A small instrument maker supplies testing laboratories for food, feed and environmental samples. Their technicians spend the day weighing samples into tubes, adding solvent, shaking, diluting, and filtering into vials for chromatography. The work is repetitive, it exposes people to solvent vapour, and results vary with the person.

The maker needs an automated sample preparation workstation: an enclosed laboratory robot that does these steps overnight, unattended. One technician loads it from the front in the evening. It stands on the laboratory floor beside other instruments, on an ordinary wall socket and the building's extraction. Organic solvents are in use throughout, so vapour must be kept from the mains electrics, and a broken bottle must not reach the floor. Nobody may be able to touch moving machinery. The maker has a general workshop and assembles and services the machines itself.

| Need | Target or limit |
|---|---|
| Production | 25 a year |
| Space, all projections included | 1,700 wide, 1,300 deep, 2,200 mm high |
| Mass | 500 kg at most |
| One loading | at least 110 tubes, a filter for each, 50 vials |
| Sample tube | 41.5 × 150 mm, screw cap 40 mm across and 22 high |
| Vial; filter; bottle | 11.6 × 32 mm; 30 mm disc, 22 mm over its Luer ends; 4 l, 180 × 340 mm |
| Handling payload | 0.5 kg |
| Full load of tubes; two full bottles | 245 N; 110 N |
| Weighing | 0.1 mg steps, tube and contents up to 300 g |
| Shaking a capped tube | 10 Hz over 30 mm, continuous |
| Supply | 230 V, 840 W |
| Extraction | DN 125 hose at the rear |
| Spill | holds one bottle, 4 l |
| Safety | stop functions to ISO 13849 category 3; earthing to IEC 61010-1 |

**Design reasoning**

**What 110 tubes ask of the layout**

The caps are 40 mm across. On a triangular pitch of 45 mm, three neighbouring caps leave a pocket 12 mm wide (2 × (45/√3 − 20)), enough for a slim finger. At that pitch 110 tubes need 110 × 45 × 39 mm = 0.19 m², and the robot must also serve a balance, a shaker, a liquid station, a filter magazine and a vial tray at different heights.

A gantry would cover the field. But its mast must travel about 750 mm, and a bridge above the stations runs at 1,800 mm or higher. A rigid mast would rise to 2,550 mm, against the limit of 2,200. I choose a horizontal jointed arm on a column: tubes in front, stations beside and behind.

With links of 260 and 160 mm the arm reaches 420 mm. The rack has 124 places, of which three stay free. The farthest lies 413 mm from the shoulder; the nearest, at 119 mm, needs the elbow folded 162° of its 165°. The rearmost inner vial takes the shoulder to 137° of its 138°. The layout uses nearly all the arm has.

**Loading from the front**

A drawer behind a door would need slides under an 835 mm wide rack, and two movements for every loading. Instead the rack hangs on the door, which curves round the arm's sweep. Opening the door to 140° brings the whole rack to the technician.

The price is a heavy door: about 96 kg and 39 kg m² when loaded. At 1 m/s at the handle, 1.1 m out, it carries 39 × (1/1.1)² / 2 = 16 J. A 31 J hydraulic damper on the latch post takes that and sets the shut position. A hydraulic stay under the floor ends the opening swing before the hinge leaves meet at 150°. A 150 N magnetic catch keeps the door shut without power.

**The lift**

The fingertips work from about 760 mm above the floor at the shaker to about 1,500 mm, where a tube clears the balance's holder. The lift gives 905 mm. Two size 15 rails stand on a milled aluminium spine, against a common rib.

The moving parts weigh about 10 kg, so with payload the screw lifts 103 N. A 0.64 N m servo on a 10 mm lead gives 2π × 0.64 / 0.010 × 0.9 = 360 N. Its spring brake holds the arm when power goes. With the arm straight out the overhang stays below 30 N m; over blocks 66 mm apart that is at most 230 N on each of the four, little for this size.

**Shoulder and elbow**

Both axes are vertical, so the motors only accelerate. The outstretched arm has about 0.3 kg m², and the shoulder's rotor adds about as much through its 100:1 strain wave gear. The rated 7.8 N m gives 13 rad/s², so 150°/s is reached in 0.2 s. The gear's crossed roller bearing carries the arm, and a small ball bearing below steadies it.

A motor at the elbow would put 0.29 kg and an 80 mm housing 260 mm out. It stands behind the shoulder instead and drives through an AT5 belt, 15 to 22 teeth: 2.6 × 22/15 = 3.8 N m, rated 3.5. The forearm with payload, 1.4 kg at 160 mm, asks 0.6 N m to reach 200°/s in the same 0.2 s, and up to 1.2 N m more while the shoulder accelerates. The motor shaft ends in its own bearing, so belt pull does not hang on the gear.

A plain lead through the shoulder would twist 276° within a 117 mm tube. Each joint therefore has a capsule slip ring. A hanging cable loop in the column follows the lift.

**Getting hold of a cap**

Three cranked fingers drop into the pockets and swing in together. A roll axis lines them up with the gaps whatever the arm's pose. Each finger ends in a foot that passes 0.75 mm under the cap, so the tube hangs on steel and not on friction. At the rated 0.25 N m each finger presses with about 16 N. The roll motor gives 0.3 × 84/36 = 0.7 N m, rated 0.6, for a turret that carries no offset load.

**Shaking beside a 0.1 mg balance**

At 10 Hz over 30 mm the tube sees 0.015 × (2π × 10)² = 59 m/s². About 0.85 kg moves, so with its weight of 8 N the drive needs 59 N peak, 37 N effective, from a linear motor rated 60 N. Bolted to the frame, this force would reach the balance. So the motor rides on a sprung steel counter-mass, and the housing stands on rubber mounts. Two sprung arms wedge the cap down; a sensor must see each of them before shaking starts.

**Solvents, spills and air**

Two syringe pumps feed two needles. The drawing needle's line runs through a 10 ml loop, so sample never reaches a valve. A shuttle brings tube, vial or wash well under the needles.

The bottles stand in a welded pan, 55 mm deep, that drains by hose into a tray below. With bin and waste can in it, the tray has some 20,000 mm² free over 218 mm: 4.3 l. The work room's fan blows into the DN 125 spigot, while the side cabinet's fan blows inward. Air crosses the partition only away from the mains electrics; the arm's drives, at 24 and 48 V, stay in the work room's air. A flow switch at the mouth of the work room's fan, where all the spigot's air passes, therefore drops the contactors and the drive relay when extraction fails. The airflow that keeps a spilt bottle's vapour below its flammable limit has to be worked out, and the switch set to it. It must also be tried with the hose shut, when the fan still stirs the air; if it doesn't trip then, a pressure switch in the spigot must back it up.

**Frame and processes for 25 a year**

Casting and injection moulds do not pay at this number. The frame is welded from 40 × 4 mm square steel tube, whose wall takes a full diameter of M4 thread. It is drilled and tapped after welding, and the panels have 5.5 mm holes that float on M4 screws. Bolted aluminium profile would be quicker to build, but its corners could slip under door blows, and the arm's taught places with them.

The column stands on a 20 mm plate, on two pads milled level after welding. Covers are laser-cut and bent sheet. Most arm parts are milled or turned aluminium, and the fingers hardened stainless steel. Three intricate parts, such as the drip trough, are sintered from PA12. Rails, screw, strain wave gears, motors, pumps, balance, hinges and glass are bought.

**Power and stopping**

A 600 W supply at 48 V feeds the servo drives, and a 24 V, 8.8 A supply the rest. The door's guard lock, a stop button and the flow switch act on a two-channel relay that drops two contactors in series, the drive relay and the brake. Mirror contacts in the feedback loop bar a reset if one has welded.

**Assembly and service**

Weld, machine and coat the frame; fit the base plate, right panel, shaker and inner covers. Stand the column, then slide the finished arm's dowels into slots in its two blades, screw it tight and plug it in. Stations, remaining panels and electrics follow, then the door, and the roof last. The arm comes off the same way. A hatch in the shoulder drum opens onto motor and belt, and a side cover onto the electrics.

**Check against the brief**

- Production: met; apart from jigs and an extruded profile for the filter guides, no dedicated tooling.
- Space: met. 1,512 mm wide over the handle, 1,149 deep over hinges and spigot, 2,000 high.
- Mass: met, 426 kg; to be weighed.
- Loading: met. 121 tubes in the rack and one in the shaker, 160 filters, 64 vials. That one night is enough for 110 tubes isn't shown: there is one shaker place, so the cycle has to be added up with the buyer's shaking time.
- Tube, vial, filter and bottle: met; the seats for tube, vial and filter are cut to them, at least 42, 12 and 31 mm wide, and both bottles fit the pan, 3 mm apart.
- Payload: met, 0.5 kg at full reach; the lift needs 103 of its 360 N, the elbow 1.8 of its 3.5 N m.
- Tube load: to be tested. I estimate that a full rack moves the door's top latch corner 1.5 mm of its 3.6 mm gap.
- Bottle load: met; 110 N hangs on four M4 screws, two in the frame and two in the rear panel, and each bottle's centre stands within them. Even one screw alone would see only 110 / 8.8 = 13 N/mm².
- Weighing: range met, about 345 g after the 65 g holder; 0.1 mg with shaker and fan running, and no draught shield fitted, is to be tested. If air disturbs it, a shield must go on the shelf's tapped edges; if shaking does, the two must take turns.
- Shaking: met by calculation, with 37 of 60 N. At 12 Hz and 36 mm it would need 62 N effective, just over the motor's rating.
- Supply: not met yet. The supplies can deliver 811 W, so losses at full output would pass 840 W. The computer must therefore cap what the drives draw together at 48 V to 500 W. With 211 W at 24 V, and supplies bought for at least 85% efficiency, the socket gives at most (500 + 211) / 0.85 = 836 W. Overlapping moves may slow.
- Extraction: met, 124 mm spigot.
- Spill: met. The tray holds 4.3 l, but the pan's 12 mm drain needs over a minute for 4 l, so the pan must hold a bottle that bursts by itself. At 23 mm deep it would take only about 2 l; at 55 mm, with 87,000 mm² free beside the other bottle, it holds 4.8 l. The gripper's head overhangs the rim only at the rearmost vials. There the fingertips stay above the vial tray's top at 1,378 mm, 122 mm over the rim.
- Safety: circuit and earth studs are laid out for both standards; assessment to be tested, and with it whether a single flow switch is enough or needs a second beside it. Screwed panels and the locked door keep hands off moving machinery; that the lock lets go only once all drives stand still has to be shown.

The weakest spot is the open door. A 200 N push at its handle puts about 2 kN into the stay, and I estimate that the hinge stile's foot would then work at some 85% of yield in S235 steel. The stay remains hidden in the 40 mm under the floor, but the stile and the arm welded to its foot are of S355 steel: the foot works at 85 × 235 / 355 = 56%.

The model that follows lacks one figure, which holds up its release: the airflow for a spilt bottle, to which the flow switch must be set. The power cap is still to come, with the software, and release waits for it too.

design.py (build123d, millimetres) builds the pieces and their assembly, and ends with product, the parts list, where each made piece names the folder of its shop programs. Part 1 of 8:

FILE: design.py
"""Enclosed sample preparation workstation: a column-mounted SCARA arm among its stations, behind a curved door."""

import functools
import itertools
import math
from typing import NamedTuple

from build123d import *


# ---------------------------------------------------------------- cabinet
WIDTH, MAIN_WIDTH, DEPTH, HEIGHT = 1440, 980, 1090, 2000
SIDE_HEIGHT, SIDE_SEAM = 920, 904
SKIRT = 40  # floor clearance
SHEET, THICK_SHEET, LINER, PANEL_BEND = 1.5, 2, 1, 4
TUBE, TUBE_WALL, TUBE_CORNER = 40, 4, 6  # frame tube; its wall takes one diameter of thread
FLOOR_TOP, FRAME_TOP, DECK = SKIRT + 6, 1994, 700
BASE_TOP, HOOD_TOP, HOOD_EDGE = DECK + 20, 790, 712
LEFT_X, RIGHT_X, SIDE_X = SHEET + TUBE / 2, MAIN_WIDTH - SHEET - TUBE / 2, WIDTH - SHEET - TUBE / 2  # centres of the posts
FRONT_Y, LATCH_Y, REAR_Y = SHEET + TUBE / 2, 560, DEPTH - SHEET - TUBE / 2
INNER_LEFT, INNER_RIGHT, INNER_REAR = LEFT_X + TUBE / 2, RIGHT_X - TUBE / 2, REAR_Y - TUBE / 2
WALL_X = INNER_RIGHT - LINER  # face of the right liner
JAMB_X, JAMB_Y = 927, LATCH_Y - TUBE / 2 - SHEET
DECK_RAIL_Z, TOP_RAIL_Z, REAR_RAIL_Z = DECK - TUBE / 2, FRAME_TOP - TUBE / 2, 1850
BEARER_X, BEARER_FRONT = (440, 628), 620
BEARER_PAD, BEARER_PAD_Y, BEARER_HOLE, BASE_SCREW_Y = (20, 10), (680, 1020), 9, (700, 850, 1000)  # the base plate's seats are milled level and tapped after welding
PANEL_HOLE = 5.5  # the frame is tapped after welding, and the panels' holes float on their M4 screws
BAY_X, BAY_FRONT, COVER_Y = 650, 55, 615
BAY_LAP, BAY_SCREW_Y, BAY_HOLE_AT, BAY_HOLE_D = 78, (88, 118), (103, 450), 14
BAY_SCREW_Z = (655, 505) + (145,)  # the lowest pair
CORNER_GUSSET, SHELF_GUSSET, GUSSET_T = 30, (230, 35), 3
POST_RIB_W, POST_RIB_Z = 25, (750, 1737)  # runs down the right rear post
RAIL_HOLE_D, TOP_RAIL_HOLES, ANCHOR_HOLE_X, ANCHOR_HOLE_Z = 4.5, (183, 388, 593, 798), (450, 482), (794, 818)  # for the brackets of options
STAY_T, STAY_Y, STAY_KNEE, STAY_HEAD = 6, (985, 1030), 1035, (850, 930)
LEFT_HOOD_X = 445
SHAKER_OPENING, OPTION_OPENING, CHUTE_OPENING = (110, 340, 640, 770), (750, 920, 560, 750), (656, 730, 643, 687)
FEET = [(75, 585), (800, 75), (1340, 95)]
FEET += [(65, 1010), (534, 590), (915, 260), (915, 1020), (1340, 1010)]
INNER_FOOT = 4  # this one is set from above, behind the door; the others from under the skirt
FOOT_D, FOOT_THREAD, FOOT_NUT_H = 56, 12, 10.8
WELD_NUT, WELD_NUT_PILOT = (19, 10), (14.8, 1.5)  # DIN 929 M12: across flats and height; its pilot
SHELF_Z, SHELF_LIP, SHELF_EDGE = 1256, 57, ((44, 625), (440, 974))  # the pan holds a burst bottle's 4 l until it has drained
SHELF_FRONT, SHELF_TAB, SHELF_RAIL_Z = 638, (30, 37), 1174  # the pan is screwed on by tabs beneath its floor
SHELF_DRAIN_AT, SHELF_DRAIN, SHELF_HOSE_D, SHELF_PORT, SHELF_PORT_D, SHELF_OUTLET = (75, 1020), (15, 1.5, 30), 18, (140, 330), 25, (562, 270)  # a spill runs down a hose into the spill tray
BOTTLES, BOTTLE_D, BOTTLE_H, BOTTLE_Z = [(279, 976), (136, 862)], 180, 340, SHELF_Z - SHELF_LIP + THICK_SHEET
CABLE_PORT, CABLE_PORT_D = (900, 300), 60  # through the partition
FAN, FAN_DEPTH, FAN_HOLES = 120, 25, 105
DUCT_D, DUCT_L, DUCT_FLANGE, DUCT_T = 124, 30, 140, 1  # spigot for the laboratory's DN 125 extraction hose
EXHAUST_AT, COOLING_AT, INTAKE_AT = (700, 1740), (1250, 740), (1250, 180)
FLOW_SWITCH_AT, FLOW_SWITCH_H, FLOW_SWITCH_HOLES = (610, 1690), 50, 30  # beside the work room's fan
INLET_AT, STOP_AT, EARTH_AT = (1100, 180), (250, 1250), (1100, 940)
NETWORK_AT, BUTTONS_AT, CONTROL_HOLE = (1100, 670), [(220, 1200), (280, 1200)], 22.3  # reset and door release; 22 mm control devices
SHELL_EARTH_Z, LUG_T, LUG_L, STUD_L, STUD_FLANGE, EARTH_NUT_H = 110, 1, 22, 20, 1, 5.2
SERVICE_OPENING, SERVICE_LAP = (170, 920, 130, 820), 28  # in the side cabinet's right wall
LINER_PORTS, HOSE_PORT, PORT_D, SHAKER_PORT_D = [(140, 1350), (945, 1219)], (380, 450), 20, 32
PLATE_X, PLATE_Y, PLATE_FLANGE = 1020, (200, 850), 25  # electrical plate

# ---------------------------------------------------------------- door and rack
DOOR_R, DOOR_CENTRE = 600, (597, 600)
DOOR_START, WINDOW_START, STILE_ANGLE, RIB_START = 6.2, 10, 7.4, 8.4  # degrees round the arc, from its left end
DOOR_END, DOOR_TUBE, DOOR_WALL, HINGE_STILE, WINDOW_STILE_X = 924, 20, 2, 40, DOOR_CENTRE[0] + 40
DOOR_THICK, STILE_IN = SHEET + DOOR_TUBE + LINER, SHEET + 0.05
DOOR_ROOM = DOOR_THICK + 3.5  # floor and roof stand back by this
SILL, WINDOW_TOP, GLASS, GLASS_LAP = 920, 1820, 5, 8
RIB_Z = [SKIRT + 12, 832, SILL - 20, WINDOW_TOP + 20, HEIGHT - 12]
RIB_SCREW_ANGLES, RIB_SCREW_X, STILE_SCREW_Z = (14, 80, 6), (WINDOW_STILE_X, 845, 3), (195, 1845, 12)  # first, last and count; these screws make skin and liner a closed box against twist
HINGE_AXIS, HINGE_Z, HINGE_H, KNUCKLE_H, HINGE_SWING = (956, -15), [120 + 600 * k for k in range(4)], 132, 104, 150
HINGE_GAP, HINGE_PIN_HEAD = 2, (12, 2)  # above and below the knuckle; a thrust collar fills the upper gap
HINGE_SCREW_AT, HINGE_HOLE, KEY_HOLE = (-46, 30), 9, 12  # each door leaf floats 1.5 either way, and is tightened through the liner once the door hangs
LARGE_WASHER_HOLE, LARGE_WASHER_D, LARGE_WASHER_T = 6.4, 18, 1.6  # ISO 7093 M6
HANDLE_D, HANDLE_L, HANDLE_Z, HANDLE_SPAN, HANDLE_OUT, HANDLE_POST_D, HANDLE_SEAT = 30, 376, 1092, 310, 56, 19, 11
LOCK_Z, GASKET, GASKET_X = 760, (10, 6.4), 13  # the latch stile squeezes the gasket by a third
DAMPER_AT, DAMPER_ANGLE, DAMPER_L, DAMPER_SEAT, DAMPER_BLOCK = (50, 530, 866), 59, 77, (12, 32), (12, 25)  # the door's stop lies along its path; its block's overhang and height
DAMPER_NUT, DAMPER_PITCH = (14, 21, 7), 1.5  # ISO 4035 M14 x 1.5: thread, across flats, height
STOP_PAD_X, STOP_PAD_H, STRIKE_GAP = (-7, 8), 60, 1  # the lock's magnet draws the strike's floating armature across this gap
CATCH_X, CATCH_T, CATCH_L, CATCH_EARS, CATCH_HOLES = (-5, 10), 12, 54, (4, 90), 76  # a magnetic catch behind the handle holds the unlocked door against gasket and damper
CATCH_SHOES, CATCH_SHOE_Y, CATCH_FACE = (1.5, 50), (3.5, 9), -6.5  # its pole shoes float back 1 mm, so they are no stop
CATCH_TIP, CATCH_FOOT, CATCH_SLOTS, CATCH_SET = 2.5, 12, 40, 2  # its plate clears the liner, and is set in slots so that the door is held on its stop
DOOR_OPEN, STAY_CRANK, STAY_HEADING = 140, (125, 50), 65  # a stay under the floor plate ends the swing; radius and angle of its pin on the shut door, its heading on the open one
DOOR_STAY_L, STAY_STROKE, STAY_ROD_D, STAY_TUBE, STAY_PISTON, STAY_GUIDE_L = 510, 200, 8, (22, 245), (18, 10), 20  # drawn out, from eye to eye; diameters and lengths
STAY_EYE, STAY_BALL, STAY_SHANK, BALL_COLLAR_D = (18, 6.75), (12.7, 11), (8, 30), 10  # M6 rod ends with collared balls: diameters, and widths or length
STAY_ARM_Z, STAY_ARM_ROOT, STAY_ARM_R, STAY_ARM_DRAIN, STAY_BOSS_D, WELD_LAND = (31, SKIRT - 3), (65, 28), 14, 9, 40, 4  # the arm's root caps the hinge stile
THIN_NUT = (12, 18, 6)  # ISO 4035 M12 x 1: thread, across flats, height
RACK_PITCH, RACK_ROW, RACK_FRONT, RACK_HOLE = 45, 39, 110, 42.4
RACK_ROWS = [(-3, 3), (-4.5, 4.5), (-6, 6), (-6.5, 6.5), (-7, 7), (-7.5, 7.5), (-8, 8), (-8.5, 7.5), (-9, 8)]  # front to back, in pitches
RACK_LEFT, RACK_RIGHT, RACK_BACK, RACK_NOTCH = 80, 915, 452, 90
RACK_TOP, RACK_FLOOR, RACK_END_T = (SILL - 12, SILL), (808, 818), 3
HANGER_W, HANGER_DEEP, HANGER_ANGLES, HANGER_X = 30, 14, (26, 56, 84), 820
VESSEL_D, VESSEL_H, VESSEL_TIP, VESSEL_TAPER, VESSEL_NECK, VESSEL_SEAT = 41.5, 150, 12, 37, 32, 16  # the 120 ml tube
SEAT_SINK = VESSEL_TIP - math.sqrt(VESSEL_TIP**2 - (VESSEL_SEAT / 2) ** 2)  # of the tube's round tip, in the seat that centres it
NEST_D, SEAT_DEEP = 42, 4  # the stations' bore and seat for the tube
CAP_D, CAP_H, CAP_FLUTES = 40, 22, 24
EMPTY_PLACES = [(8, -9), (8, -8), (7, -8.5)]
BLUE_PLACES = [(2, -6), (4, -5), (3, -3.5), (4, -3), (2, -2), (5, 1.5), (3, 1.5), (6, 5)]

# ---------------------------------------------------------------- column and lift
COLUMN_X, COLUMN_Y = 519, 635  # middle of its front face
COLUMN_W, COLUMN_DEEP, COLUMN_H, COLUMN_BEVEL = 120, 120, 1125, 8
FRONT_T, SIDE_T, SPINE_T, FOOT_H, HEAD_H = 10, 8, 15, 28, 16
REAR_COVER_W, REAR_COVER_DEEP = 100, 130
COLUMN_TOP, COLUMN_HALF, SPINE_Y = COLUMN_H - THICK_SHEET, COLUMN_W / 2 - SIDE_T, COLUMN_DEEP - SPINE_T
SLOT_X, SLOT_W, SLOT_Z = 37.5, 8, (36, 1104)
RAIL_X, RAIL_L, RAIL_Z, RAIL_PITCH, RAIL_H, BLOCK_HOLES = 33, 1070, 567, 60, 28, 26  # size 15 profile rail
BLOCK_Z = (36, 102)
RAIL_W, DATUM_H = 15, 3  # both rails bear against a rib on the spine
SCREW_Y, SCREW_D, SCREW_LEAD, SCREW_SHOULDER = 42, 16, 10, 22  # ball screw
NUT_D, NUT_L, NUT_FLANGE, NUT_CIRCLE, NUT_ANGLES = 28, 57, 10, 38, (0, 45, 135, 180, 225, 315)
SERVO, SERVO_PILOT, SERVO_CIRCLE, SERVO_FLANGE, LANTERN_H = 60, 50, 70, 8, 55  # 60 mm servo flange
BASE_PLATE = (422, 648, 617, 1046)
BASE_PORTS, BASE_PORT_D, SWITCH_LEAD_AT = [(COLUMN_X, 838), (575, 945)], 40, (43, 16)
COUPLING_D, COUPLING_Z, COUPLING_SCREW_X, COUPLING_SCREW_Z = 30, (-44, -9), 10.5, (-14, -39)
BUFFER_D, BUFFER_H, BUFFER_AT = 15, 20, [(0, 71), (-25, 45)]
GREASE_Y, GREASE_HOLE_D, GREASE_HOLE_Z = 71, 8.5, [988 + z - BLOCK_Z[0] for z in BLOCK_Z]  # near the lift's top the carriage's nipples stand behind these holes
NIPPLE, WAY_PLUG, GREASE_WAY, GREASE_PORT, BLOCK_PORT_X, NUT_PORT_Z = (6, 6), (4, 3), 4.8, 3.2, 24, 36  # drilled ways lead to each block's top port and to the nut's

# ---------------------------------------------------------------- arm; heights count from the drum's lower edge
ARM_Z, SHOULDER_OUT, UPPER_L, FORE_L = 1193, 135, 260, 160
SHOULDER_ANGLE, ELBOW_ANGLE, SHOULDER_SWING, ELBOW_SWING = 206, 10, 138, 165
CARRIAGE_Z, CARRIAGE_FRONT, BLADE_T = (-1, 133), 15, 6
NUT_SEAT_Z = NUT_L - NUT_FLANGE + 1
BRACKET_HALF, BRACKET_Y = SLOT_X - BLADE_T / 2, (79, SHOULDER_OUT - 4)
BRACKET_PLAY, BRACKET_LEAD_IN, BLADE_SLOT, BLADE_SCREW_Y = 0.05, 1, 5.05, ((26, 52), (-40, -16))  # the bracket's dowels slide into a slot in each blade and carry the arm
DRUM_D, DRUM_H, DRUM_WALL = 148, 123, 2
SHELL_SWEEP, HATCH_SWEEP = 200, 159.5  # the drum's rear comes off as a hatch
LID_D, LID_Z, LID_CEILING, LID_BORE, LID_CHAMFER, NECK_HALF, NECK_Y = 156, (119, 162), 154, 146, 1.5, 25, 88
SEAL_Z, SEAL_D, SEAL_BORE = (124.5, 131.5), DRUM_D + 4, 141
SUPPORT_T, SUPPORT_R, PIVOT_Z = 7, 36, -17
STOP_PIN_D, SHOULDER_STOP_R, SHOULDER_STOP_H, ELBOW_STOP_H = 10, 52, 7, 3
UPPER_W, UPPER_Z, UPPER_SKIN, UPPER_TAIL = 48, (12, 57), 9, -67
CHANNEL_W, ARM_FLOOR_W = 41, 44
OUTPUT_Z, OUTPUT_H = UPPER_Z[1] - 2, 20.5
REDUCER_Z, INPUT_Z = OUTPUT_Z + OUTPUT_H, OUTPUT_Z + 53  # size 14 hollow strain wave unit
REDUCER_D, REDUCER_BODY, REDUCER_CIRCLE, OUTPUT_D, OUTPUT_CIRCLE, INPUT_D, INPUT_CIRCLE, REDUCER_BORE = 74, 54, 64, 45, 34, 27, 20.5, 14
STATOR_D, STACK_Z, ROTOR_BORE, HUB_TOP = 50, (120, 128), 26, INPUT_Z + 31  # frameless motor 50 x 8
CONDUIT_D, CONDUIT_Z, CABLE_TUBE_D = 12, 73, 12
CABLE_TUBE_Z, CABLE_TUBE_SEAT, SHOULDER_BUSH_D = (50, LID_Z[1] + 5), CABLE_TUBE_D + 0.1, 20  # the tube is piloted in the lid and in a bush in the arm
SLEEVE_D, SLEEVE_L, ARM_BUSH, PLATE_BUSH = 15, 4, (8, 10, 4), (12, 16, 12)  # rubber sleeves grip the conduits; bushes: bore, outside, length
CABLE_ARM_T, CABLE_ARM_END, CLIP_BORE, CLIP_T, CLIP_REACH, ANCHOR_AT = 4, 185, 8, 1.2, 12, (21, 687)  # the lift's hanging loop and its P-clips
ARM_SOCKET, ARM_SOCKET_Y, ARM_PLUG_L = 16, -16, 18  # the arm's leads unplug on the right blade
BELT_PITCH, BELT_TEETH, BELT_W, BELT_Z, PULLEY_TEETH = 5, 144, 10, 41, (15, 22)  # AT5 belt
BELT_CENTRES = 313.7
ELBOW_MOTOR_X, ELBOW_MOTOR_D, MOTOR_PLATE_T = UPPER_L - BELT_CENTRES, 30, 3
MOTOR_SHAFT_D, MOTOR_KEY, PULLEY_HUB_D, PULLEY_HALF = 8, 3, 18, 6.5  # the elbow's and the carousel's motor have the same keyed shaft
CRADLE_X, CRADLE_GAP, CRADLE_BEARING, POST_AT, POST_D = (-12, 13), 28.6, (8, 16, 5), -31, 12  # 688
CRADLE_PLAY = 0.2  # the cradle hangs from the arm's ceiling, and slides clear of its walls and floor
THIN_BEARING, BEARING_PRESS = (20, 32, 7), 0.02  # 6804; seats of fixed outer rings are N7, of floating ones H7
ELBOW_BORE, ELBOW_FLANGE, ELBOW_FLANGE_Z, CAP_CIRCLE = 10, 40, 5, 39.5
SLIP_RING, SLIP_COLLAR, SLIP_STUB, SLIP_FLATS = (9.9, 24), (11.5, 1), (7, 4), 5  # capsule slip rings on the axes of shoulder and elbow: diameters and lengths
DRIVER_SLOT, BUSH_LIP_T, COLLAR_RECESS, FORE_PORT_D = (11, SLIP_FLATS + 0.4), 2, (13, 2), 18  # a slot takes each rotor along by its flats, and lets it float
FORE_W, FORE_Z, FORE_END, FORE_POCKET, FORE_CEILING = 50, (-35, 8.5), 114, 40, 1
BOARD, BOARD_X, BOARD_Z, BOARD_HOLES = (70, 34, 1.6), 61, -3, (63, 27)
HEAD_W, HEAD_Z, HEAD_TONGUE, HEAD_BORE = 52, -43, 12, 46.5
TONGUE_W, TONGUE_Z = FORE_POCKET - 0.06, (FORE_CEILING - 10, FORE_CEILING)
MODULE, TURRET_TEETH, PINION_TEETH, FINGER_TEETH, BACKLASH = 0.5, 84, 36, 27, 0.04
ROLL_X = FORE_L - MODULE * (TURRET_TEETH + PINION_TEETH) / 2
TURRET_D, TURRET_FLOOR, GEAR_Z, TURRET_BEARING_Z, TURRET_TOP = 42, 4, (10, 15), 18, 35  # above the head's underside
SUN_Z, FINGER_GEAR_Z = (5.5, GEAR_Z[0] - 0.5), (TURRET_FLOOR + 0.1, GEAR_Z[0] - 0.1)
ROLL_MOTOR, GRIP_MOTOR = (22, 30, 20), (16, 30, 14)  # diameter, length, height of the face
FINGER_CIRCLE, FINGER_SHAFT, CRANK_L, CRANK_T, CRANK_ANGLE = MODULE * FINGER_TEETH, 4, 10.5, 7, 120
CRANK_W, CRANK_TAIL, CRANK_SLIT, PINCH_X, NOTCH_H, NOTCH_DEEP = 8, -6, 0.8, -2.8, 3, 0.5  # a slit hub, whose pinch screw lies in a notch of the shaft
FINGER_STEPS = [(6, 19), (4.5, 31), (3, 58)]  # diameter, and how far down it reaches
FINGER_BUSH, MAGNET, ROLL_SENSOR = (FINGER_SHAFT, 5.5, 4), (6, 2.5), (24, 10, 4)
FINGER_FOOT, FINGER_SPIGOT, FINGER_PRESS = (4.5, 1.2), 4, 0.025  # the foot reaches under a cap's rim; the spigot is H7/s6, with retaining compound
GRIP_RANGE = (-32, 96)
RIBBON, RIBBON_TURNS, RIBBON_ROOM, RIBBON_SLIT = (0.7, 7.6), 3.5, 34, 1  # the grip motor's flat lead stands on edge, wound round it like a clock spring
RIBBON_FLOOR, RIBBON_RIM, RIBBON_MOUTH, RIBBON_CUP_PLAY = (TURRET_TOP + 0.5, TURRET_TOP + 1.5), 7, -8, 0.25  # above the head's underside; the cup's rim is low toward the roll motor

# ---------------------------------------------------------------- stations
BRACKET_T, BRACKET_H, BALANCE_BRACKET_L, DISPENSER_BRACKET_L, TRAY_BRACKET_L = 3, 45, 131, 85, 175
TRAY, TRAY_AT, TRAY_PLATE_T, TRAY_BRACKET_Y = (160, 310, 22), (356, 695, 1356), 6, (680, 735)
VIAL_D, VIAL_H, VIAL_PITCH, VIAL_SINK, VIAL_CAP_SINK, VIAL_LEAD_IN = 11.6, 32, 18, 17, 2, 1.5  # 2 ml snap-ring vial
VIAL_RING, VIAL_MOUTH, VIAL_CAP, VIAL_COUNT = 11, 6, (12, 6), 64
DOWEL_PRESS, DOWEL_PLAY = 0.02, 0.02  # holes for m6 dowels are reamed under size where they grip, and over size where they locate
BALANCE_AT, BALANCE, BALANCE_SHELF_T, PAN_Y = (842, 635, 1179), (60, 238, 90), 12, 38
BALANCE_BRACKET_Y = (640, 820)
SHIELD_HOLE, SHIELD_X, SHIELD_Y = (4, 8), (-18.5, 21.5), (61, 177)  # tapped in the shelf's edges, for a draught shield
HOLDER_FOOT_R, HOLDER_FOOT_H, HOLDER_R, HOLDER_WAIST_R, HOLDER_H = 39, 7, 26, 24, 70
HOLDER_WAIST, HOLDER_WINDOW_Z = [(HOLDER_R, HOLDER_FOOT_H), (HOLDER_WAIST_R, 9), (HOLDER_WAIST_R, 54), (HOLDER_R, 56)], (14, 52)
HOLDER_WALL, HOLDER_LAND = 1.2, 6  # the holder is a shell, and guides the tube by a land at its mouth
HOLDER_FLOOR, HOLDER_RELIEF_R, HOLDER_BOSS_R = HOLDER_FOOT_H + SEAT_DEEP, HOLDER_WAIST_R - HOLDER_WALL, VESSEL_SEAT / 2 + HOLDER_WALL
LIQUID_AT, LIQUID, LIQUID_T, LIQUID_SEAM = (COLUMN_X + COLUMN_W / 2, COLUMN_Y, 1100), (156, 264, 220), 3, 105
LIQUID_DECK_Z, MAST_T, MAST_H, MAST_X = 208, 8, 465, 70
NEST_X, NEST_Y, NEEDLE_Y, NEEDLE_L, NEEDLE_D = 86, 45, (139, 195), 183, 4.4  # the front needle doses; the rear one draws, and ends in a Luer cone for the filter
NEEDLE_THREAD, NEEDLE_THREAD_Z, HOLDER_PILOT = 6, (27.5, 39.5), 7
NEEDLE_BUSH_D, NEEDLE_BUSH_BORE, NEEDLE_BUSH_LIP, NEEDLE_BUSH_FLANGE, NEEDLE_BUSH_HOLES = 20, 12, (5.6, 1), (34, 3), 27
SHUTTLE_TRAVEL, NEEDLE_TRAVEL, SHUTTLE_TOP, SHUTTLE_RAIL_X, LUG_Y = 150, 165, 30, 42, (63, 75)
NEST_OUTSIDE, NEST_FLOOR, NEST_TOP = 48, 45, 140
VIAL_POST_Y, VIAL_POST_D, VIAL_POST_TOP, DECK_SLOT = NEST_Y + 36, 18, 177, 56
WELL_Y, WELL_D, WELL_BORE, WELL_BLEED, WELL_Z, WELL_FLOOR = NEST_Y + NEEDLE_Y[1] - NEEDLE_Y[0], 18, 12, 1.2, (22, 170), 34
TROUGH_W, TROUGH_Y, TROUGH_TOP, DRAIN_Y, DRAIN_D, DRAIN_L = 40, (88, LIQUID[1] - 2), 15, 250, 5, 14
SHUTTLE_SCREW, NEEDLE_SCREW, NEEDLE_ARM_Z = (35, 42), (30, 215), 238
MINI_RAIL_L, MINI_RAIL_H, MINI_BLOCK_L, MINI_HOLES, STEPPER, STEPPER_HOLES, STEPPER_LEAD = 225, 13, 45, (20, 20), 42, 31, 8  # size 12 miniature rail with the long block; NEMA 17
CHUTE_D, CHUTE_WALL, CHUTE_BEND = 35, 1.5, 70
CHUTE = [(712, 665, 1316), (712, 665, 1106), (605, 665, 995), (605, 665, 880), (704, 665, 763)]
CHUTE_WAY = (Vector(CHUTE[-1]) - Vector(CHUTE[-2])).normalized()
CHUTE_STAY_Y, CHUTE_STAY_Z, CHUTE_STAY_HOLES = (COLUMN_Y + SHEET, 715), (957, 1098), [(700, 985), (700, 1075)]
FUNNEL_MOUTH, FUNNEL_L, FUNNEL_SOCKET, FUNNEL_LAP = 53, 20, 6, 7  # the chute ends this far inside the spout's funnel
SPOUT_D, SPOUT_BEND = 38, 76
SPOUT = [*[tuple(Vector(CHUTE[-1]) + CHUTE_WAY * run) for run in (FUNNEL_L - FUNNEL_LAP, 119)], (745, 564, 580), (575, 505, 480)]
SPOUT_FLANGE_T = 4
PUMPS, BIN_AT, CAN_AT, SPILL_TRAY_AT = [(590, 1230), (650, 1230)], (465, 437), (210, 437), (365, 445)
SAMPLE_LOOP_AT, SAMPLE_LOOP = (720, 1290), (70, 30)
BIN, CAN, SPILL_TRAY, CAN_NECK, CAN_NECK_H, CAN_WALL = (300, 230, 240), (190, 230, 320), (520, 260, 220), 45, 25, 2  # round bin and can the tray still holds a bottle's 4 l
CAN_HOSES, CAN_DRAIN, CAN_SWITCH, CAN_VENT = 4, (0, 8), (10, -9), (-9, -12)  # places in the can's cap
DISPENSER_AT, DISPENSER_W, DISPENSER_T = (822, 150, 1426), 224, 6
FILTER_D, FILTER_CIRCLE, FILTER_COLUMNS, FILTERS_HIGH = 30, 160, 10, 16
DISC_D, DISC_T, GUIDE_L, STANDOFF_L, WASHER_T, RING_PLATE_T = 192, 6, 442, 30, 0.8, 2
RING_H = STANDOFF_L + WASHER_T
DISC_Z, HUB_D, HUB_CIRCLE, HUB_NECK = (8, 29, 42), 50, 38, 25  # two discs make a wheel with room for one filter of each column; the third carries the guides
DROP_ANGLE, LOAD_ANGLE = 90, 126  # the wheel lets its filter fall at the first, and takes the next through the ring plate at the second
SPINDLE_BEARING, SPINDLE_END, CAROUSEL_MOTOR_Z, CAROUSEL_FLANGE, CAROUSEL_WALL = (20, 42, 12), -35, -43, 70, 6  # two 6004
LUER_GAP, MALE_GAP = 10, 5.2  # only the filter's thin end passes the inner side of the upper disc's gaps
SLIDE_DROP, SLIDE_BEND, SLIDE_NEST, SLIDE_SLOPE = 95, 60, 150, 30
DRIVE_BOX = (-80, 70, -40, 55, -118)
SHAKER_AT, SHAKER_BASE, SHAKER_MOUNT = (250, 705, FLOOR_TOP), (200, 385, 30), 20
SHAKER_W, SHAKER_DEEP, SHAKER_T, SHAKER_TOP = 145, 120, 8, 734
SHAKER_FOOT = SHAKER_BASE[2] + SHAKER_MOUNT + SHAKER_T
ROD_X, ROD_Y, ROD_D, ROLLER_X, ROLLER_Z = 58, 15, 12, 42, (135, 470)
MASS_Y, MASS_T, MASS_HALF, MASS_PLAY, SPRING_X, SPRING_L = 25, 12, 50, 10, 30, 45
YOKE_Z, YOKE_H, CUP_FLOOR, CUP_H, CLAMP_PIVOT, CLAMP_T, CLAMP_OPEN, HOOK_WEDGE = 540, 24, 11, 90, (14, 17), 4, 5.5, 8
HOOK_LAP, CLAMP_SHANK = 8, (27.5, 34.5)  # the wedges take a capped tube from 0.65 under to 0.85 over its height
CLAMP_SENSOR_Z, CLAMP_SENSOR_GAP, CLAMP_SENSOR_L = 695, 3, 70  # a sensor sees each arm only while its wedge lies on the cap
SLIDER_D, FOLLOWER_D, FOLLOWER_Z = 16, 13, 8
CLAMP_PLATE_Z, LINEAR_MOTOR_Z, SHAKER_RANGE = 598, (377, 497), (-38, 14)  # it shakes below 0; the last 3 mm upward open the clamp
RELEASE_AT, RELEASE_D, RELEASE_L = (44, 575.2), 6, 40
MASS_SPRING, CLAMP_SPRING = (14, 1.4, 59, 8), (8, 1, 15, 4)  # diameter, wire, free length, turns

# ---------------------------------------------------------------- fasteners
PITCH = {2: 0.4, 2.5: 0.45, 3: 0.5, 4: 0.7, 5: 0.8, 6: 1, 8: 1.25, 10: 1.5, 12: 1.75}
CLEARANCE = {2: 2.4, 2.5: 2.9, 3: 3.4, 4: 4.5, 5: 5.5, 6: 6.6, 8: 9}
SOCKET = {2: 1.5, 2.5: 2, 3: 2.5, 4: 3, 5: 4, 6: 5, 8: 6}
HEAD = {"Cap": {2: 3.8, 2.5: 4.5, 3: 5.5, 4: 7, 5: 8.5, 6: 10, 8: 13}, "Button": {2.5: 4.7, 3: 5.7, 4: 7.6, 5: 9.5, 6: 10.5}, "Countersunk": {3: 6.72, 4: 8.96, 5: 11.2, 6: 13.44}}
HEX_HEAD = {6: (10, 4)}  # across flats, height
COUNTERBORE = {2: 4.3, 2.5: 5.2, 3: 6.5, 4: 8.2, 5: 10.2, 6: 11.2, 8: 15}
RIVET_NUT = {4: (6, 8.7, 4.5), 5: (7, 9.8, 5.5)}  # hole, length as set, thread at the far end
DRILL_CONE = 0.6  # depth to radius
STANDARD = {"Cap": "ISO4762", "Button": "ISO7380", "Countersunk": "ISO10642", "Set": "ISO4026", "Hex": "ISO4017"}

LEFT, RIGHT, FRONT, BACK, DOWN, UP = (-1, 0, 0), (1, 0, 0), (0, -1, 0), (0, 1, 0), (0, 0, -1), (0, 0, 1)
CUT = Mode.SUBTRACT


# ================================================================ layout helpers
def polar(radius, angle, z=None, centre=(0, 0)):
    point = (centre[0] + radius * math.cos(math.radians(angle)), centre[1] + radius * math.sin(math.radians(angle)))
    return point if z is None else (*point, z)


def circle_of(diameter, count, z=None, start=0, centre=(0, 0)):
    return [polar(diameter / 2, start + 360 * k / count, z, centre) for k in range(count)]


def both(half):
    return (-half, half)


def spread(first, last, count):
    return [first + (last - first) * k / (count - 1) for k in range(count)]


def facing(point, out, across=None):
    """A place whose z points along out."""
    return Plane(origin=point, x_dir=across, z_dir=out).location


def on_door(angle, depth=0, z=None):
    """A point of the door's arc, depth behind its outer face."""
    return polar(DOOR_R - depth, 180 + angle, z, DOOR_CENTRE)


def door_place(angle, depth, z=0):
    """A place on the door's arc: x runs toward the hinges, y into the cabinet."""
    return Location(on_door(angle, depth, z), (0, 0, angle - 90))


def door_line(depth, start, end):
    """The door's line in plan, from an angle on the arc to an x on the straight."""
    radius = DOOR_R - depth
    return [on_door(start, depth), (DOOR_CENTRE[0] - radius * math.tan(math.radians(90 - start) / 2), depth, radius), (end, depth)]


def door_angle(depth, x=None, y=None):
    """The angle at which the door's line passes an x or a y."""
    return math.degrees(math.acos((DOOR_CENTRE[0] - x) / (DOOR_R - depth)) if y is None else math.asin((DOOR_CENTRE[1] - y) / (DOOR_R - depth)))


# ---------------------------------------------------------------- frames of the sub-assemblies
CABINET = Location()
COLUMN = Pos(COLUMN_X, COLUMN_Y, BASE_TOP)
CARRIAGE = Pos(COLUMN_X, COLUMN_Y, ARM_Z)
SHOULDER = CARRIAGE * Pos(0, -SHOULDER_OUT, 0)
DRUM = SHOULDER * Rot(0, 0, SHOULDER_ANGLE)
FOREARM = DRUM * Pos(UPPER_L, 0, 0) * Rot(0, 0, ELBOW_ANGLE)
HEAD_AXIS = FOREARM * Pos(FORE_L, 0, HEAD_Z)
TURRET = HEAD_AXIS * Rot(0, 0, -4 * 360 / TURRET_TEETH)
PINION = FOREARM * Pos(ROLL_X, 0, HEAD_Z) * Rot(0, 0, 180 + 180 / PINION_TEETH)
FINGERS = [TURRET * Rot(0, 0, 120 * k) * Pos(FINGER_CIRCLE, 0, 0) * Rot(0, 0, CRANK_ANGLE) for k in range(3)]
ELBOW_MOTOR = DRUM * Pos(ELBOW_MOTOR_X, 0, UPPER_Z[1] + MOTOR_PLATE_T)
CRADLE = DRUM * Pos(ELBOW_MOTOR_X, 0, 0)
REAR_COVERS = [COLUMN, COLUMN * Pos(0, 0, COLUMN_TOP) * Rot(0, 180, 0)]
SCREW_AXIS = COLUMN * Pos(0, SCREW_Y, 0)
BUFFERS = [COLUMN * Pos(*BUFFER_AT[0], FOOT_H), COLUMN * facing((*BUFFER_AT[1], COLUMN_TOP - HEAD_H), DOWN)]
CABLE_CLIPS = [COLUMN * facing((ANCHOR_AT[0], COLUMN_DEEP, ANCHOR_AT[1]), BACK, RIGHT), CARRIAGE * facing((0, CABLE_ARM_END - 10, CARRIAGE_Z[1] + CABLE_ARM_T), UP, LEFT), CARRIAGE * facing((SLOT_X, 38, CARRIAGE_Z[1]), UP, LEFT)]
LIFT_RANGE = (BASE_TOP + FOOT_H + BUFFER_H - ARM_Z - CARRIAGE_Z[0], BASE_TOP + COLUMN_TOP - HEAD_H - BUFFER_H - ARM_Z - CARRIAGE_Z[1])
LIQUID_MODULE, DISPENSER, SHAKER = Pos(*LIQUID_AT), Pos(*DISPENSER_AT), Pos(*SHAKER_AT)
WEIGHING, VIALS = Pos(*BALANCE_AT), Pos(*TRAY_AT)
HINGES = [Pos(*HINGE_AXIS, z) for z in HINGE_Z]
HANGERS = [door_place(a, DOOR_THICK + 0.2, RACK_FLOOR[1]) for a in HANGER_ANGLES] + [Pos(HANGER_X, DOOR_THICK, RACK_FLOOR[1])]
HANDLE = facing(on_door(STILE_ANGLE, 0, HANDLE_Z), polar(1, 180 + STILE_ANGLE, 0), UP)
DAMPER = facing(DAMPER_AT, polar(1, DAMPER_ANGLE, 0), polar(1, DAMPER_ANGLE - 90, 0))
STOP_PAD = door_place(STILE_ANGLE, DOOR_THICK + 0.1, DAMPER_AT[2])
CATCH = door_place(STILE_ANGLE, DOOR_THICK + 0.1, HANDLE_Z)
STAY_PIN = polar(*STAY_CRANK, centre=HINGE_AXIS)
STAY_ANCHOR = polar(DOOR_STAY_L, STAY_HEADING, centre=polar(STAY_CRANK[0], STAY_CRANK[1] + DOOR_OPEN, centre=HINGE_AXIS))
STAY_EYES = [facing((*at, STAY_ARM_Z[0] - STAY_BALL[1] / 2), UP, Vector(other) - Vector(at)) for at, other in ((STAY_ANCHOR, STAY_PIN), (STAY_PIN, STAY_ANCHOR))]
RAILS = [COLUMN * facing((x, SPINE_Y, RAIL_Z), FRONT, UP) for x in both(RAIL_X)]
BLOCKS = [CARRIAGE * facing((x, SPINE_Y, z), FRONT, UP) for x in both(RAIL_X) for z in BLOCK_Z]
BALANCE_BRACKETS = [Pos(WALL_X, y, BALANCE_AT[2] - BALANCE_SHELF_T) for y in BALANCE_BRACKET_Y]
DISPENSER_BRACKETS = [Pos(WALL_X, DISPENSER_AT[1] + y, DISPENSER_AT[2]) for y in (-70, 80)]
TRAY_BRACKETS = [Pos(COLUMN_X - COLUMN_W / 2, y, TRAY_AT[2] - TRAY_PLATE_T) for y in TRAY_BRACKET_Y]
MINI_RAILS = [LIQUID_MODULE * facing((SHUTTLE_RAIL_X, 130, LIQUID_T), UP, BACK), LIQUID_MODULE * facing((MAST_X, LIQUID[1], 345), FRONT, UP)]
MINI_BLOCKS = [LIQUID_MODULE * facing((SHUTTLE_RAIL_X, NEST_Y, LIQUID_T), UP, BACK), LIQUID_MODULE * facing((MAST_X, LIQUID[1], NEEDLE_ARM_Z + 24), FRONT, UP)]
STEPPERS = [LIQUID_MODULE * facing((SHUTTLE_SCREW[0], LIQUID[1] + MAST_T, SHUTTLE_SCREW[1]), FRONT, RIGHT), LIQUID_MODULE * Pos(*NEEDLE_SCREW, LIQUID_DECK_Z)]
LEAD_NUTS = [LIQUID_MODULE * facing((SHUTTLE_SCREW[0], LUG_Y[0], SHUTTLE_SCREW[1]), FRONT, RIGHT), LIQUID_MODULE * Pos(*NEEDLE_SCREW, NEEDLE_ARM_Z + 10)]
NEEDLES = [LIQUID_MODULE * Pos(NEST_X, y, NEEDLE_ARM_Z + 10) for y in NEEDLE_Y]
NEST, CAROUSEL_MOTOR = LIQUID_MODULE * Pos(NEST_X, NEST_Y, 0), DISPENSER * Pos(0, 0, CAROUSEL_MOTOR_Z)
CASE_HALVES = [Rot(0, 0, a) for a in (0, 180)]
GUIDES = [DISPENSER * Rot(0, 0, 360 * (k + 0.5) / FILTER_COLUMNS) * Pos(FILTER_CIRCLE / 2, 0, DISC_Z[2] + DISC_T) for k in range(FILTER_COLUMNS)]
YOKE = SHAKER * Pos(0, 0, YOKE_Z)
CLAMP_ARMS = [YOKE * Rot(0, 0, a) * Pos(CLAMP_PIVOT[0], 0, CLAMP_PIVOT[1]) for a in (0, 180)]
CLAMP_SENSORS = [SHAKER * half * facing((sum(CLAMP_SHANK) / 2, CLAMP_T / 2 + CLAMP_SENSOR_GAP, CLAMP_SENSOR_Z), BACK, RIGHT) for half in CASE_HALVES]
FAN_SEATS = [facing((x, DEPTH - SHEET, z), FRONT, RIGHT) for x, z in (EXHAUST_AT, COOLING_AT)]
FANS = [FAN_SEATS[0] * facing((0, 0, FAN_DEPTH), DOWN, RIGHT), FAN_SEATS[1]]  # a fan blows along its z: the work room's out, the side cabinet's in
SAMPLE_LOOP_PLACE = facing((SAMPLE_LOOP_AT[0], DEPTH - SHEET, SAMPLE_LOOP_AT[1]), FRONT, RIGHT)
NEEDLE_BUSHES = [LIQUID_MODULE * Pos(NEST_X, y, LIQUID_DECK_Z + 8) for y in NEEDLE_Y]
SPOUT_WAY = (Vector(SPOUT[2]) - Vector(SPOUT[3])).normalized()
SPOUT_FLANGE = tuple(a + (b - a) * (BAY_X + SHEET + SPOUT_FLANGE_T / 2 - SPOUT[2][0]) / (SPOUT[3][0] - SPOUT[2][0]) for a, b in zip(SPOUT[2], SPOUT[3]))
RACK_PLACES = {(row, first + k): (COLUMN_X + (first + k) * RACK_PITCH, RACK_FRONT + row * RACK_ROW) for row, (first, last) in enumerate(RACK_ROWS) for k in range(int(last - first) + 1) if row < 8 or abs(first + k) > 1}
VESSEL_Z = RACK_FLOOR[1] - SEAT_SINK
VESSELS = {place: Pos(*at, VESSEL_Z) for place, at in RACK_PLACES.items() if place not in EMPTY_PLACES} | {"shaker": YOKE * Pos(0, 0, YOKE_H + CUP_FLOOR - SEAT_SINK)}
BLUE = BLUE_PLACES + ["shaker"]
VIAL_PLACES = [((i - 3.5) * VIAL_PITCH, (j - 7.5) * VIAL_PITCH) for j in range(16) for i in range(8)]
TRAY_PINS = [(-3 * VIAL_PITCH, -7 * VIAL_PITCH), (3 * VIAL_PITCH, 6 * VIAL_PITCH)]  # off symmetry, so the tray goes on one way only

# Frame members: where each starts, the way it runs, and its length.
POST_L, SHORT_POST_L = FRAME_TOP - FLOOR_TOP, SIDE_HEIGHT - 2 * SHEET - FLOOR_TOP
LEFT_RAIL_L, RIGHT_RAIL_L, CROSS_RAIL_L = INNER_REAR - LATCH_Y - TUBE / 2, REAR_Y - FRONT_Y - TUBE, INNER_RIGHT - INNER_LEFT
BALANCE_RAIL_Z, DISPENSER_RAIL_Z = BALANCE_AT[2] - BALANCE_SHELF_T - 24, DISPENSER_AT[2] - 24

MEMBERS = {
    "Latch post": (Pos(LEFT_X, LATCH_Y, FLOOR_TOP), POST_L),
    "Left rear post": (Pos(LEFT_X, REAR_Y, FLOOR_TOP), POST_L),
    "Right rear post": (Pos(RIGHT_X, REAR_Y, FLOOR_TOP), POST_L),
    "Hinge post": (Pos(RIGHT_X, FRONT_Y, FLOOR_TOP), POST_L),
    "Front short post": (Pos(SIDE_X, FRONT_Y, FLOOR_TOP), SHORT_POST_L),
    "Rear short post": (Pos(SIDE_X, REAR_Y, FLOOR_TOP), SHORT_POST_L),
    "Left deck rail": (facing((LEFT_X, LATCH_Y + TUBE / 2, DECK_RAIL_Z), BACK, RIGHT), LEFT_RAIL_L),
    "Shelf rail": (facing((LEFT_X, LATCH_Y + TUBE / 2, SHELF_RAIL_Z), BACK, RIGHT), LEFT_RAIL_L),
    "Left top rail": (facing((LEFT_X, LATCH_Y + TUBE / 2, TOP_RAIL_Z), BACK, RIGHT), LEFT_RAIL_L),
    "Floor rail": (facing((RIGHT_X, FRONT_Y + TUBE / 2, FLOOR_TOP + TUBE / 2), BACK, RIGHT), RIGHT_RAIL_L),
    "Right deck rail": (facing((RIGHT_X, FRONT_Y + TUBE / 2, DECK_RAIL_Z), BACK, RIGHT), RIGHT_RAIL_L),
    "Balance rail": (facing((RIGHT_X, FRONT_Y + TUBE / 2, BALANCE_RAIL_Z), BACK, RIGHT), RIGHT_RAIL_L),
    "Dispenser rail": (facing((RIGHT_X, FRONT_Y + TUBE / 2, DISPENSER_RAIL_Z), BACK, RIGHT), RIGHT_RAIL_L),
    "Right top rail": (facing((RIGHT_X, FRONT_Y + TUBE / 2, TOP_RAIL_Z), BACK, RIGHT), RIGHT_RAIL_L),
    "Side rail": (facing((SIDE_X, FRONT_Y + TUBE / 2, SIDE_HEIGHT - SHEET - TUBE / 2), BACK, RIGHT), RIGHT_RAIL_L),
    "Rear deck rail": (facing((INNER_LEFT, REAR_Y, DECK_RAIL_Z), RIGHT, BACK), CROSS_RAIL_L),
    "Rear rail": (facing((INNER_LEFT, REAR_Y, REAR_RAIL_Z), RIGHT, BACK), CROSS_RAIL_L),
    "Rear top rail": (facing((INNER_LEFT, REAR_Y, TOP_RAIL_Z), RIGHT, BACK), CROSS_RAIL_L),
    "Lamp rail": (facing((INNER_LEFT, LATCH_Y, TOP_RAIL_Z), RIGHT, BACK), CROSS_RAIL_L),
}
BEARERS = [facing((x, BEARER_FRONT, DECK_RAIL_Z - BEARER_PAD[1]), BACK, RIGHT) for x in BEARER_X]
BEARER_PADS = [Pos(x, 0, DECK) for x in BEARER_X]
LEGS = [Pos(x, BEARER_FRONT + TUBE / 2, FLOOR_TOP) for x in BEARER_X]

# Units on the electrical plate: place along the plate and height
UNITS = {"Supply 48 V": ((370, 200), (218, 105, 62)), "Supply 24 V": ((670, 200), (215, 115, 30)), "Computer": ((370, 790), (200, 150, 50)),
         "Lift drive": ((330, 590), (130, 90, 35)), "Shaker drive": ((530, 590), (130, 90, 35)), "Stepper drive": ((730, 590), (130, 90, 35)), "Shunt regulator": ((680, 800), (130, 90, 35))}
DIN_RAIL_AT, DIN_RAIL_L, SECOND_CONTACTOR = (525, 400), 500, 50  # the second contactor stands so far beside the first
DIN_UNITS = {"Breaker": (-210, 36), "Safety relay": (-160, 45), "Drive relay": (-120, 22.5), "Contactor": (-80, 45), "Inrush limiter": (15, 36), "Terminal block": (110, 130)}


def on_plate(y, z):
    return facing((PLATE_X + THICK_SHEET, y, z), RIGHT, BACK)


# ================================================================ screws
# All set screws, and all screws of the column, arm and shaker, go in with medium threadlocker.
class Screws(NamedTuple):
    head: str
    size: float
    length: float
    grip: float  # from the head's seat to the mouth of the thread
    places: list  # of the heads' seats; z points out of the work
    frame: Location
    body: str
    first: int  # how many of this kind come before

    @property
    def kind(self):
        return f"{self.head} screw M{self.size}x{self.length}"

    @property
    def names(self):
        return [f"{self.kind}-{self.first + k + 1}" for k in range(len(self.places))]


FASTENINGS = []


def screws(head, size, length, grip, out, points, frame=CABINET, body="frame", copies=(Location(),)):
    """A set of like screws. Points lie in frame, or in each of copies; out is one direction, or one for each point."""
    ways = out if isinstance(out, list) else [out] * len(points)
    places = [frame * copy * facing(point, way) for copy in copies for point, way in zip(points, ways)]
    first = sum(len(s.places) for s in FASTENINGS if (s.head, s.size, s.length) == (head, size, length))
    FASTENINGS.append(Screws(head, size, length, grip, places, frame, body, first))
    return FASTENINGS[-1]


def panel_screws(out, points, grip=SHEET, length=8, **more):
    return screws("Button", 4, length, grip, out, points, **more)


def radial(angles):
    return [polar(1, a, 0) for a in angles]


PANEL_Z, SHORT_Z = spread(150, 1900, 4), spread(150, 800, 3)
LEFT_JAMB_SCREWS = panel_screws(FRONT, [(31, JAMB_Y, z) for z in PANEL_Z])
LEFT_REAR_SCREWS = panel_screws(BACK, [(LEFT_X - 8.5, DEPTH, z) for z in PANEL_Z])
RIGHT_REAR_SCREWS = panel_screws(BACK, [(RIGHT_X + 8.5, DEPTH, z) for z in PANEL_Z])
REAR_SCREWS = panel_screws(BACK, [(x, DEPTH, z) for x in (LEFT_X + 8.5, RIGHT_X - 8.5) for z in PANEL_Z] + [(MAIN_WIDTH / 2, DEPTH, z) for z in (DECK_RAIL_Z, REAR_RAIL_Z)])
ROOF_SCREWS = panel_screws(UP, [(x, y, FRAME_TOP + THICK_SHEET) for x in (150, 830) for y in (LATCH_Y, REAR_Y)] + [(RIGHT_X, 120, FRAME_TOP + THICK_SHEET)], THICK_SHEET)
LINER_SCREWS = panel_screws(LEFT, [(WALL_X, y, z) for y, z in (*[(y, TOP_RAIL_Z) for y in spread(285, 990, 4)], (130, TOP_RAIL_Z), (960, BALANCE_RAIL_Z))], LINER)
SHELL_FRONT_SCREWS = screws("Button", 4, 10, 2 * SHEET, RIGHT, [(MAIN_WIDTH + SHEET, FRONT_Y, z) for z in SHORT_Z])
SHELL_REAR_SCREWS = screws("Button", 4, 10, 2 * SHEET, RIGHT, [(MAIN_WIDTH + SHEET, REAR_Y, z + 30) for z in SHORT_Z])
SHELL_POST_SCREWS = panel_screws(BACK, [(SIDE_X, DEPTH, z) for z in SHORT_Z])
SIDE_LID_SCREWS = panel_screws(RIGHT, [(WIDTH, y, SIDE_SEAM + 4.5) for y in (200, 890)])
SERVICE_SCREWS = panel_screws(RIGHT, [(WIDTH + SHEET, y, z) for y in (SERVICE_OPENING[0] - SERVICE_LAP / 2, SERVICE_OPENING[1] + SERVICE_LAP / 2) for z in spread(*SERVICE_OPENING[2:], 3)], length=10)
BASE_SCREWS = screws("Cap", 5, 20, 13, UP, [(x, y, DECK + 13) for x in BEARER_X for y in BASE_SCREW_Y])
LEFT_HOOD_SCREWS = panel_screws(UP, [(LEFT_X, y, DECK + SHEET) for y in (680, 980)] + [(250, REAR_Y, DECK + SHEET)])
RIGHT_HOOD_SCREWS = panel_screws(UP, [(RIGHT_X, y, DECK + SHEET) for y in (150, 950)] + [(790, REAR_Y, DECK + SHEET)])
COVER_LEFT_SCREWS = panel_screws(RIGHT, [(INNER_LEFT + SHEET, LATCH_Y, z) for z in (200, 620)])
COVER_RIGHT_SCREWS = panel_screws(LEFT, [(INNER_RIGHT - SHEET, 31, z) for z in (200, 620)])
SPOUT_SCREWS = panel_screws(LEFT, [(BAY_X, SPOUT_FLANGE[1] + y, SPOUT_FLANGE[2]) for y in both(36)])
BAY_SCREWS = panel_screws(LEFT, [(BAY_X, y, z) for y in BAY_SCREW_Y for z in BAY_SCREW_Z], length=10)
STAY_SCREWS = panel_screws(LEFT, [(WALL_X - STAY_T, sum(STAY_HEAD) / 2 + y, BALANCE_RAIL_Z) for y in both(20)], STAY_T + LINER, 12)
SHELF_SIDE_SCREWS = panel_screws(RIGHT, [(INNER_LEFT + THICK_SHEET, y, SHELF_RAIL_Z) for y in (720, 990)], THICK_SHEET)
SHELF_REAR_SCREWS = panel_screws(BACK, [(x, DEPTH, SHELF_RAIL_Z) for x in (120, 400)], length=10)
LAMP_SCREWS = screws("Button", 4, 10, 3, DOWN, [(MAIN_WIDTH / 2 + x, LATCH_Y, FRAME_TOP - TUBE - 3) for x in both(310)])
LOCK_SCREWS = screws("Cap", 4, 16, 8, RIGHT, [(INNER_LEFT + 8, LATCH_Y, LOCK_Z + z) for z in both(30)])
CATCH_PLATE_SCREWS = panel_screws(RIGHT, [(INNER_LEFT + THICK_SHEET, LATCH_Y, HANDLE_Z + z) for z in both(CATCH_SLOTS / 2)], THICK_SHEET)
PLATE_SCREWS = screws("Button", 5, 8, THICK_SHEET, UP, [(PLATE_X + 26, y, FLOOR_TOP + THICK_SHEET) for y in spread(PLATE_Y[0] + 30, PLATE_Y[1] - 30, 3)])
PLATE_STAY_SCREWS = panel_screws(RIGHT, [(PLATE_X + THICK_SHEET, y, DECK_RAIL_Z) for y in (PLATE_Y[0] + 30, PLATE_Y[1] - 30)], THICK_SHEET)
PLATE_SPACERS = PLATE_STAY_SCREWS._replace(places=[seat * Pos(0, 0, MAIN_WIDTH - PLATE_X - THICK_SHEET) for seat in PLATE_STAY_SCREWS.places], grip=SHEET)  # their studs
EARTH_SCREW = screws("Cap", 6, 8, 2 * LUG_T, UP, [(*EARTH_AT, FLOOR_TOP + 2 * LUG_T)])
PANEL_EARTH_SCREW = screws("Button", 6, 10, SHEET + 2 * LUG_T, LEFT, [(MAIN_WIDTH - SHEET, EARTH_AT[1], SHELL_EARTH_Z)])
UNIT_SCREWS = {name: panel_screws(UP, [(x, 0, 2) for x in both(size[0] / 2 + 8)], 2, 12, frame=on_plate(*at)) for name, (at, size) in UNITS.items()}
DIN_SCREWS = panel_screws(UP, [(x, 0, 1) for x in both(DIN_RAIL_L / 2 - 15)], 1, 10, frame=on_plate(*DIN_RAIL_AT))
FAN_SCREWS = [panel_screws(DOWN, [(x, y, -grip) for x in both(FAN_HOLES / 2) for y in both(FAN_HOLES / 2)], grip, 10, frame=seat) for seat, grip in zip(FAN_SEATS, (SHEET + DUCT_T, SHEET))]
PUMP_SCREWS = panel_screws(BACK, [(x, DEPTH, z + dz) for x, z in PUMPS for dz in both(50)])
SAMPLE_LOOP_SCREWS = panel_screws(DOWN, [(x, 0, -SHEET) for x in both(15)], frame=SAMPLE_LOOP_PLACE)
FLOW_SWITCH_SCREWS = panel_screws(BACK, [(FLOW_SWITCH_AT[0], DEPTH, FLOW_SWITCH_AT[1] + z) for z in both(FLOW_SWITCH_HOLES / 2)])

# door
HINGE_GRIP, HINGE_HOLES = SHEET + DOOR_WALL + LARGE_WASHER_T, [(HINGE_AXIS[0] + HINGE_SCREW_AT[0], z + dz) for z in HINGE_Z for dz in both(HINGE_SCREW_AT[1])]
HINGE_DOOR_SCREWS = screws("Cap", 6, 20, HINGE_GRIP, BACK, [(x, HINGE_GRIP, z) for x, z in HINGE_HOLES], body="door")
HINGE_POST_SCREWS = screws("Cap", 6, 16, SHEET + TUBE_WALL, BACK, [(RIGHT_X - HINGE_AXIS[0], SHEET + TUBE_WALL - HINGE_AXIS[1], z) for z in both(12)], copies=HINGES)
HANDLE_SCREWS = screws("Cap", 6, 60, HANDLE_OUT - HANDLE_SEAT + STILE_IN + DOOR_WALL, DOWN, [(x, 0, -STILE_IN - DOOR_WALL) for x in both(HANDLE_SPAN / 2)], HANDLE, "door")
STILE_SCREWS = panel_screws(BACK, [(DOOR_END - HINGE_STILE + 12, DOOR_THICK, z) for z in spread(*STILE_SCREW_Z)], LINER, 10, body="door")
WINDOW_STILE_SCREWS = panel_screws(BACK, [(WINDOW_STILE_X, DOOR_THICK, z) for z in spread(1120, 1620, 3)], LINER, 10, body="door")
RIB_SCREWS = panel_screws(BACK, [(0, 0, z) for z in (RIB_Z[0], RIB_Z[-1])], LINER, 10, body="door", copies=[door_place(a, DOOR_THICK) for a in spread(*RIB_SCREW_ANGLES)] + [Pos(x, DOOR_THICK) for x in spread(*RIB_SCREW_X)])
DOOR_LINER_SCREWS = [STILE_SCREWS, WINDOW_STILE_SCREWS, RIB_SCREWS]
STRIKE_SCREWS = screws("Cap", 4, 20, 8 + LINER, BACK, [(0, 8, LOCK_Z + z) for z in both(25)], body="door", copies=[door_place(STILE_ANGLE, DOOR_THICK)])
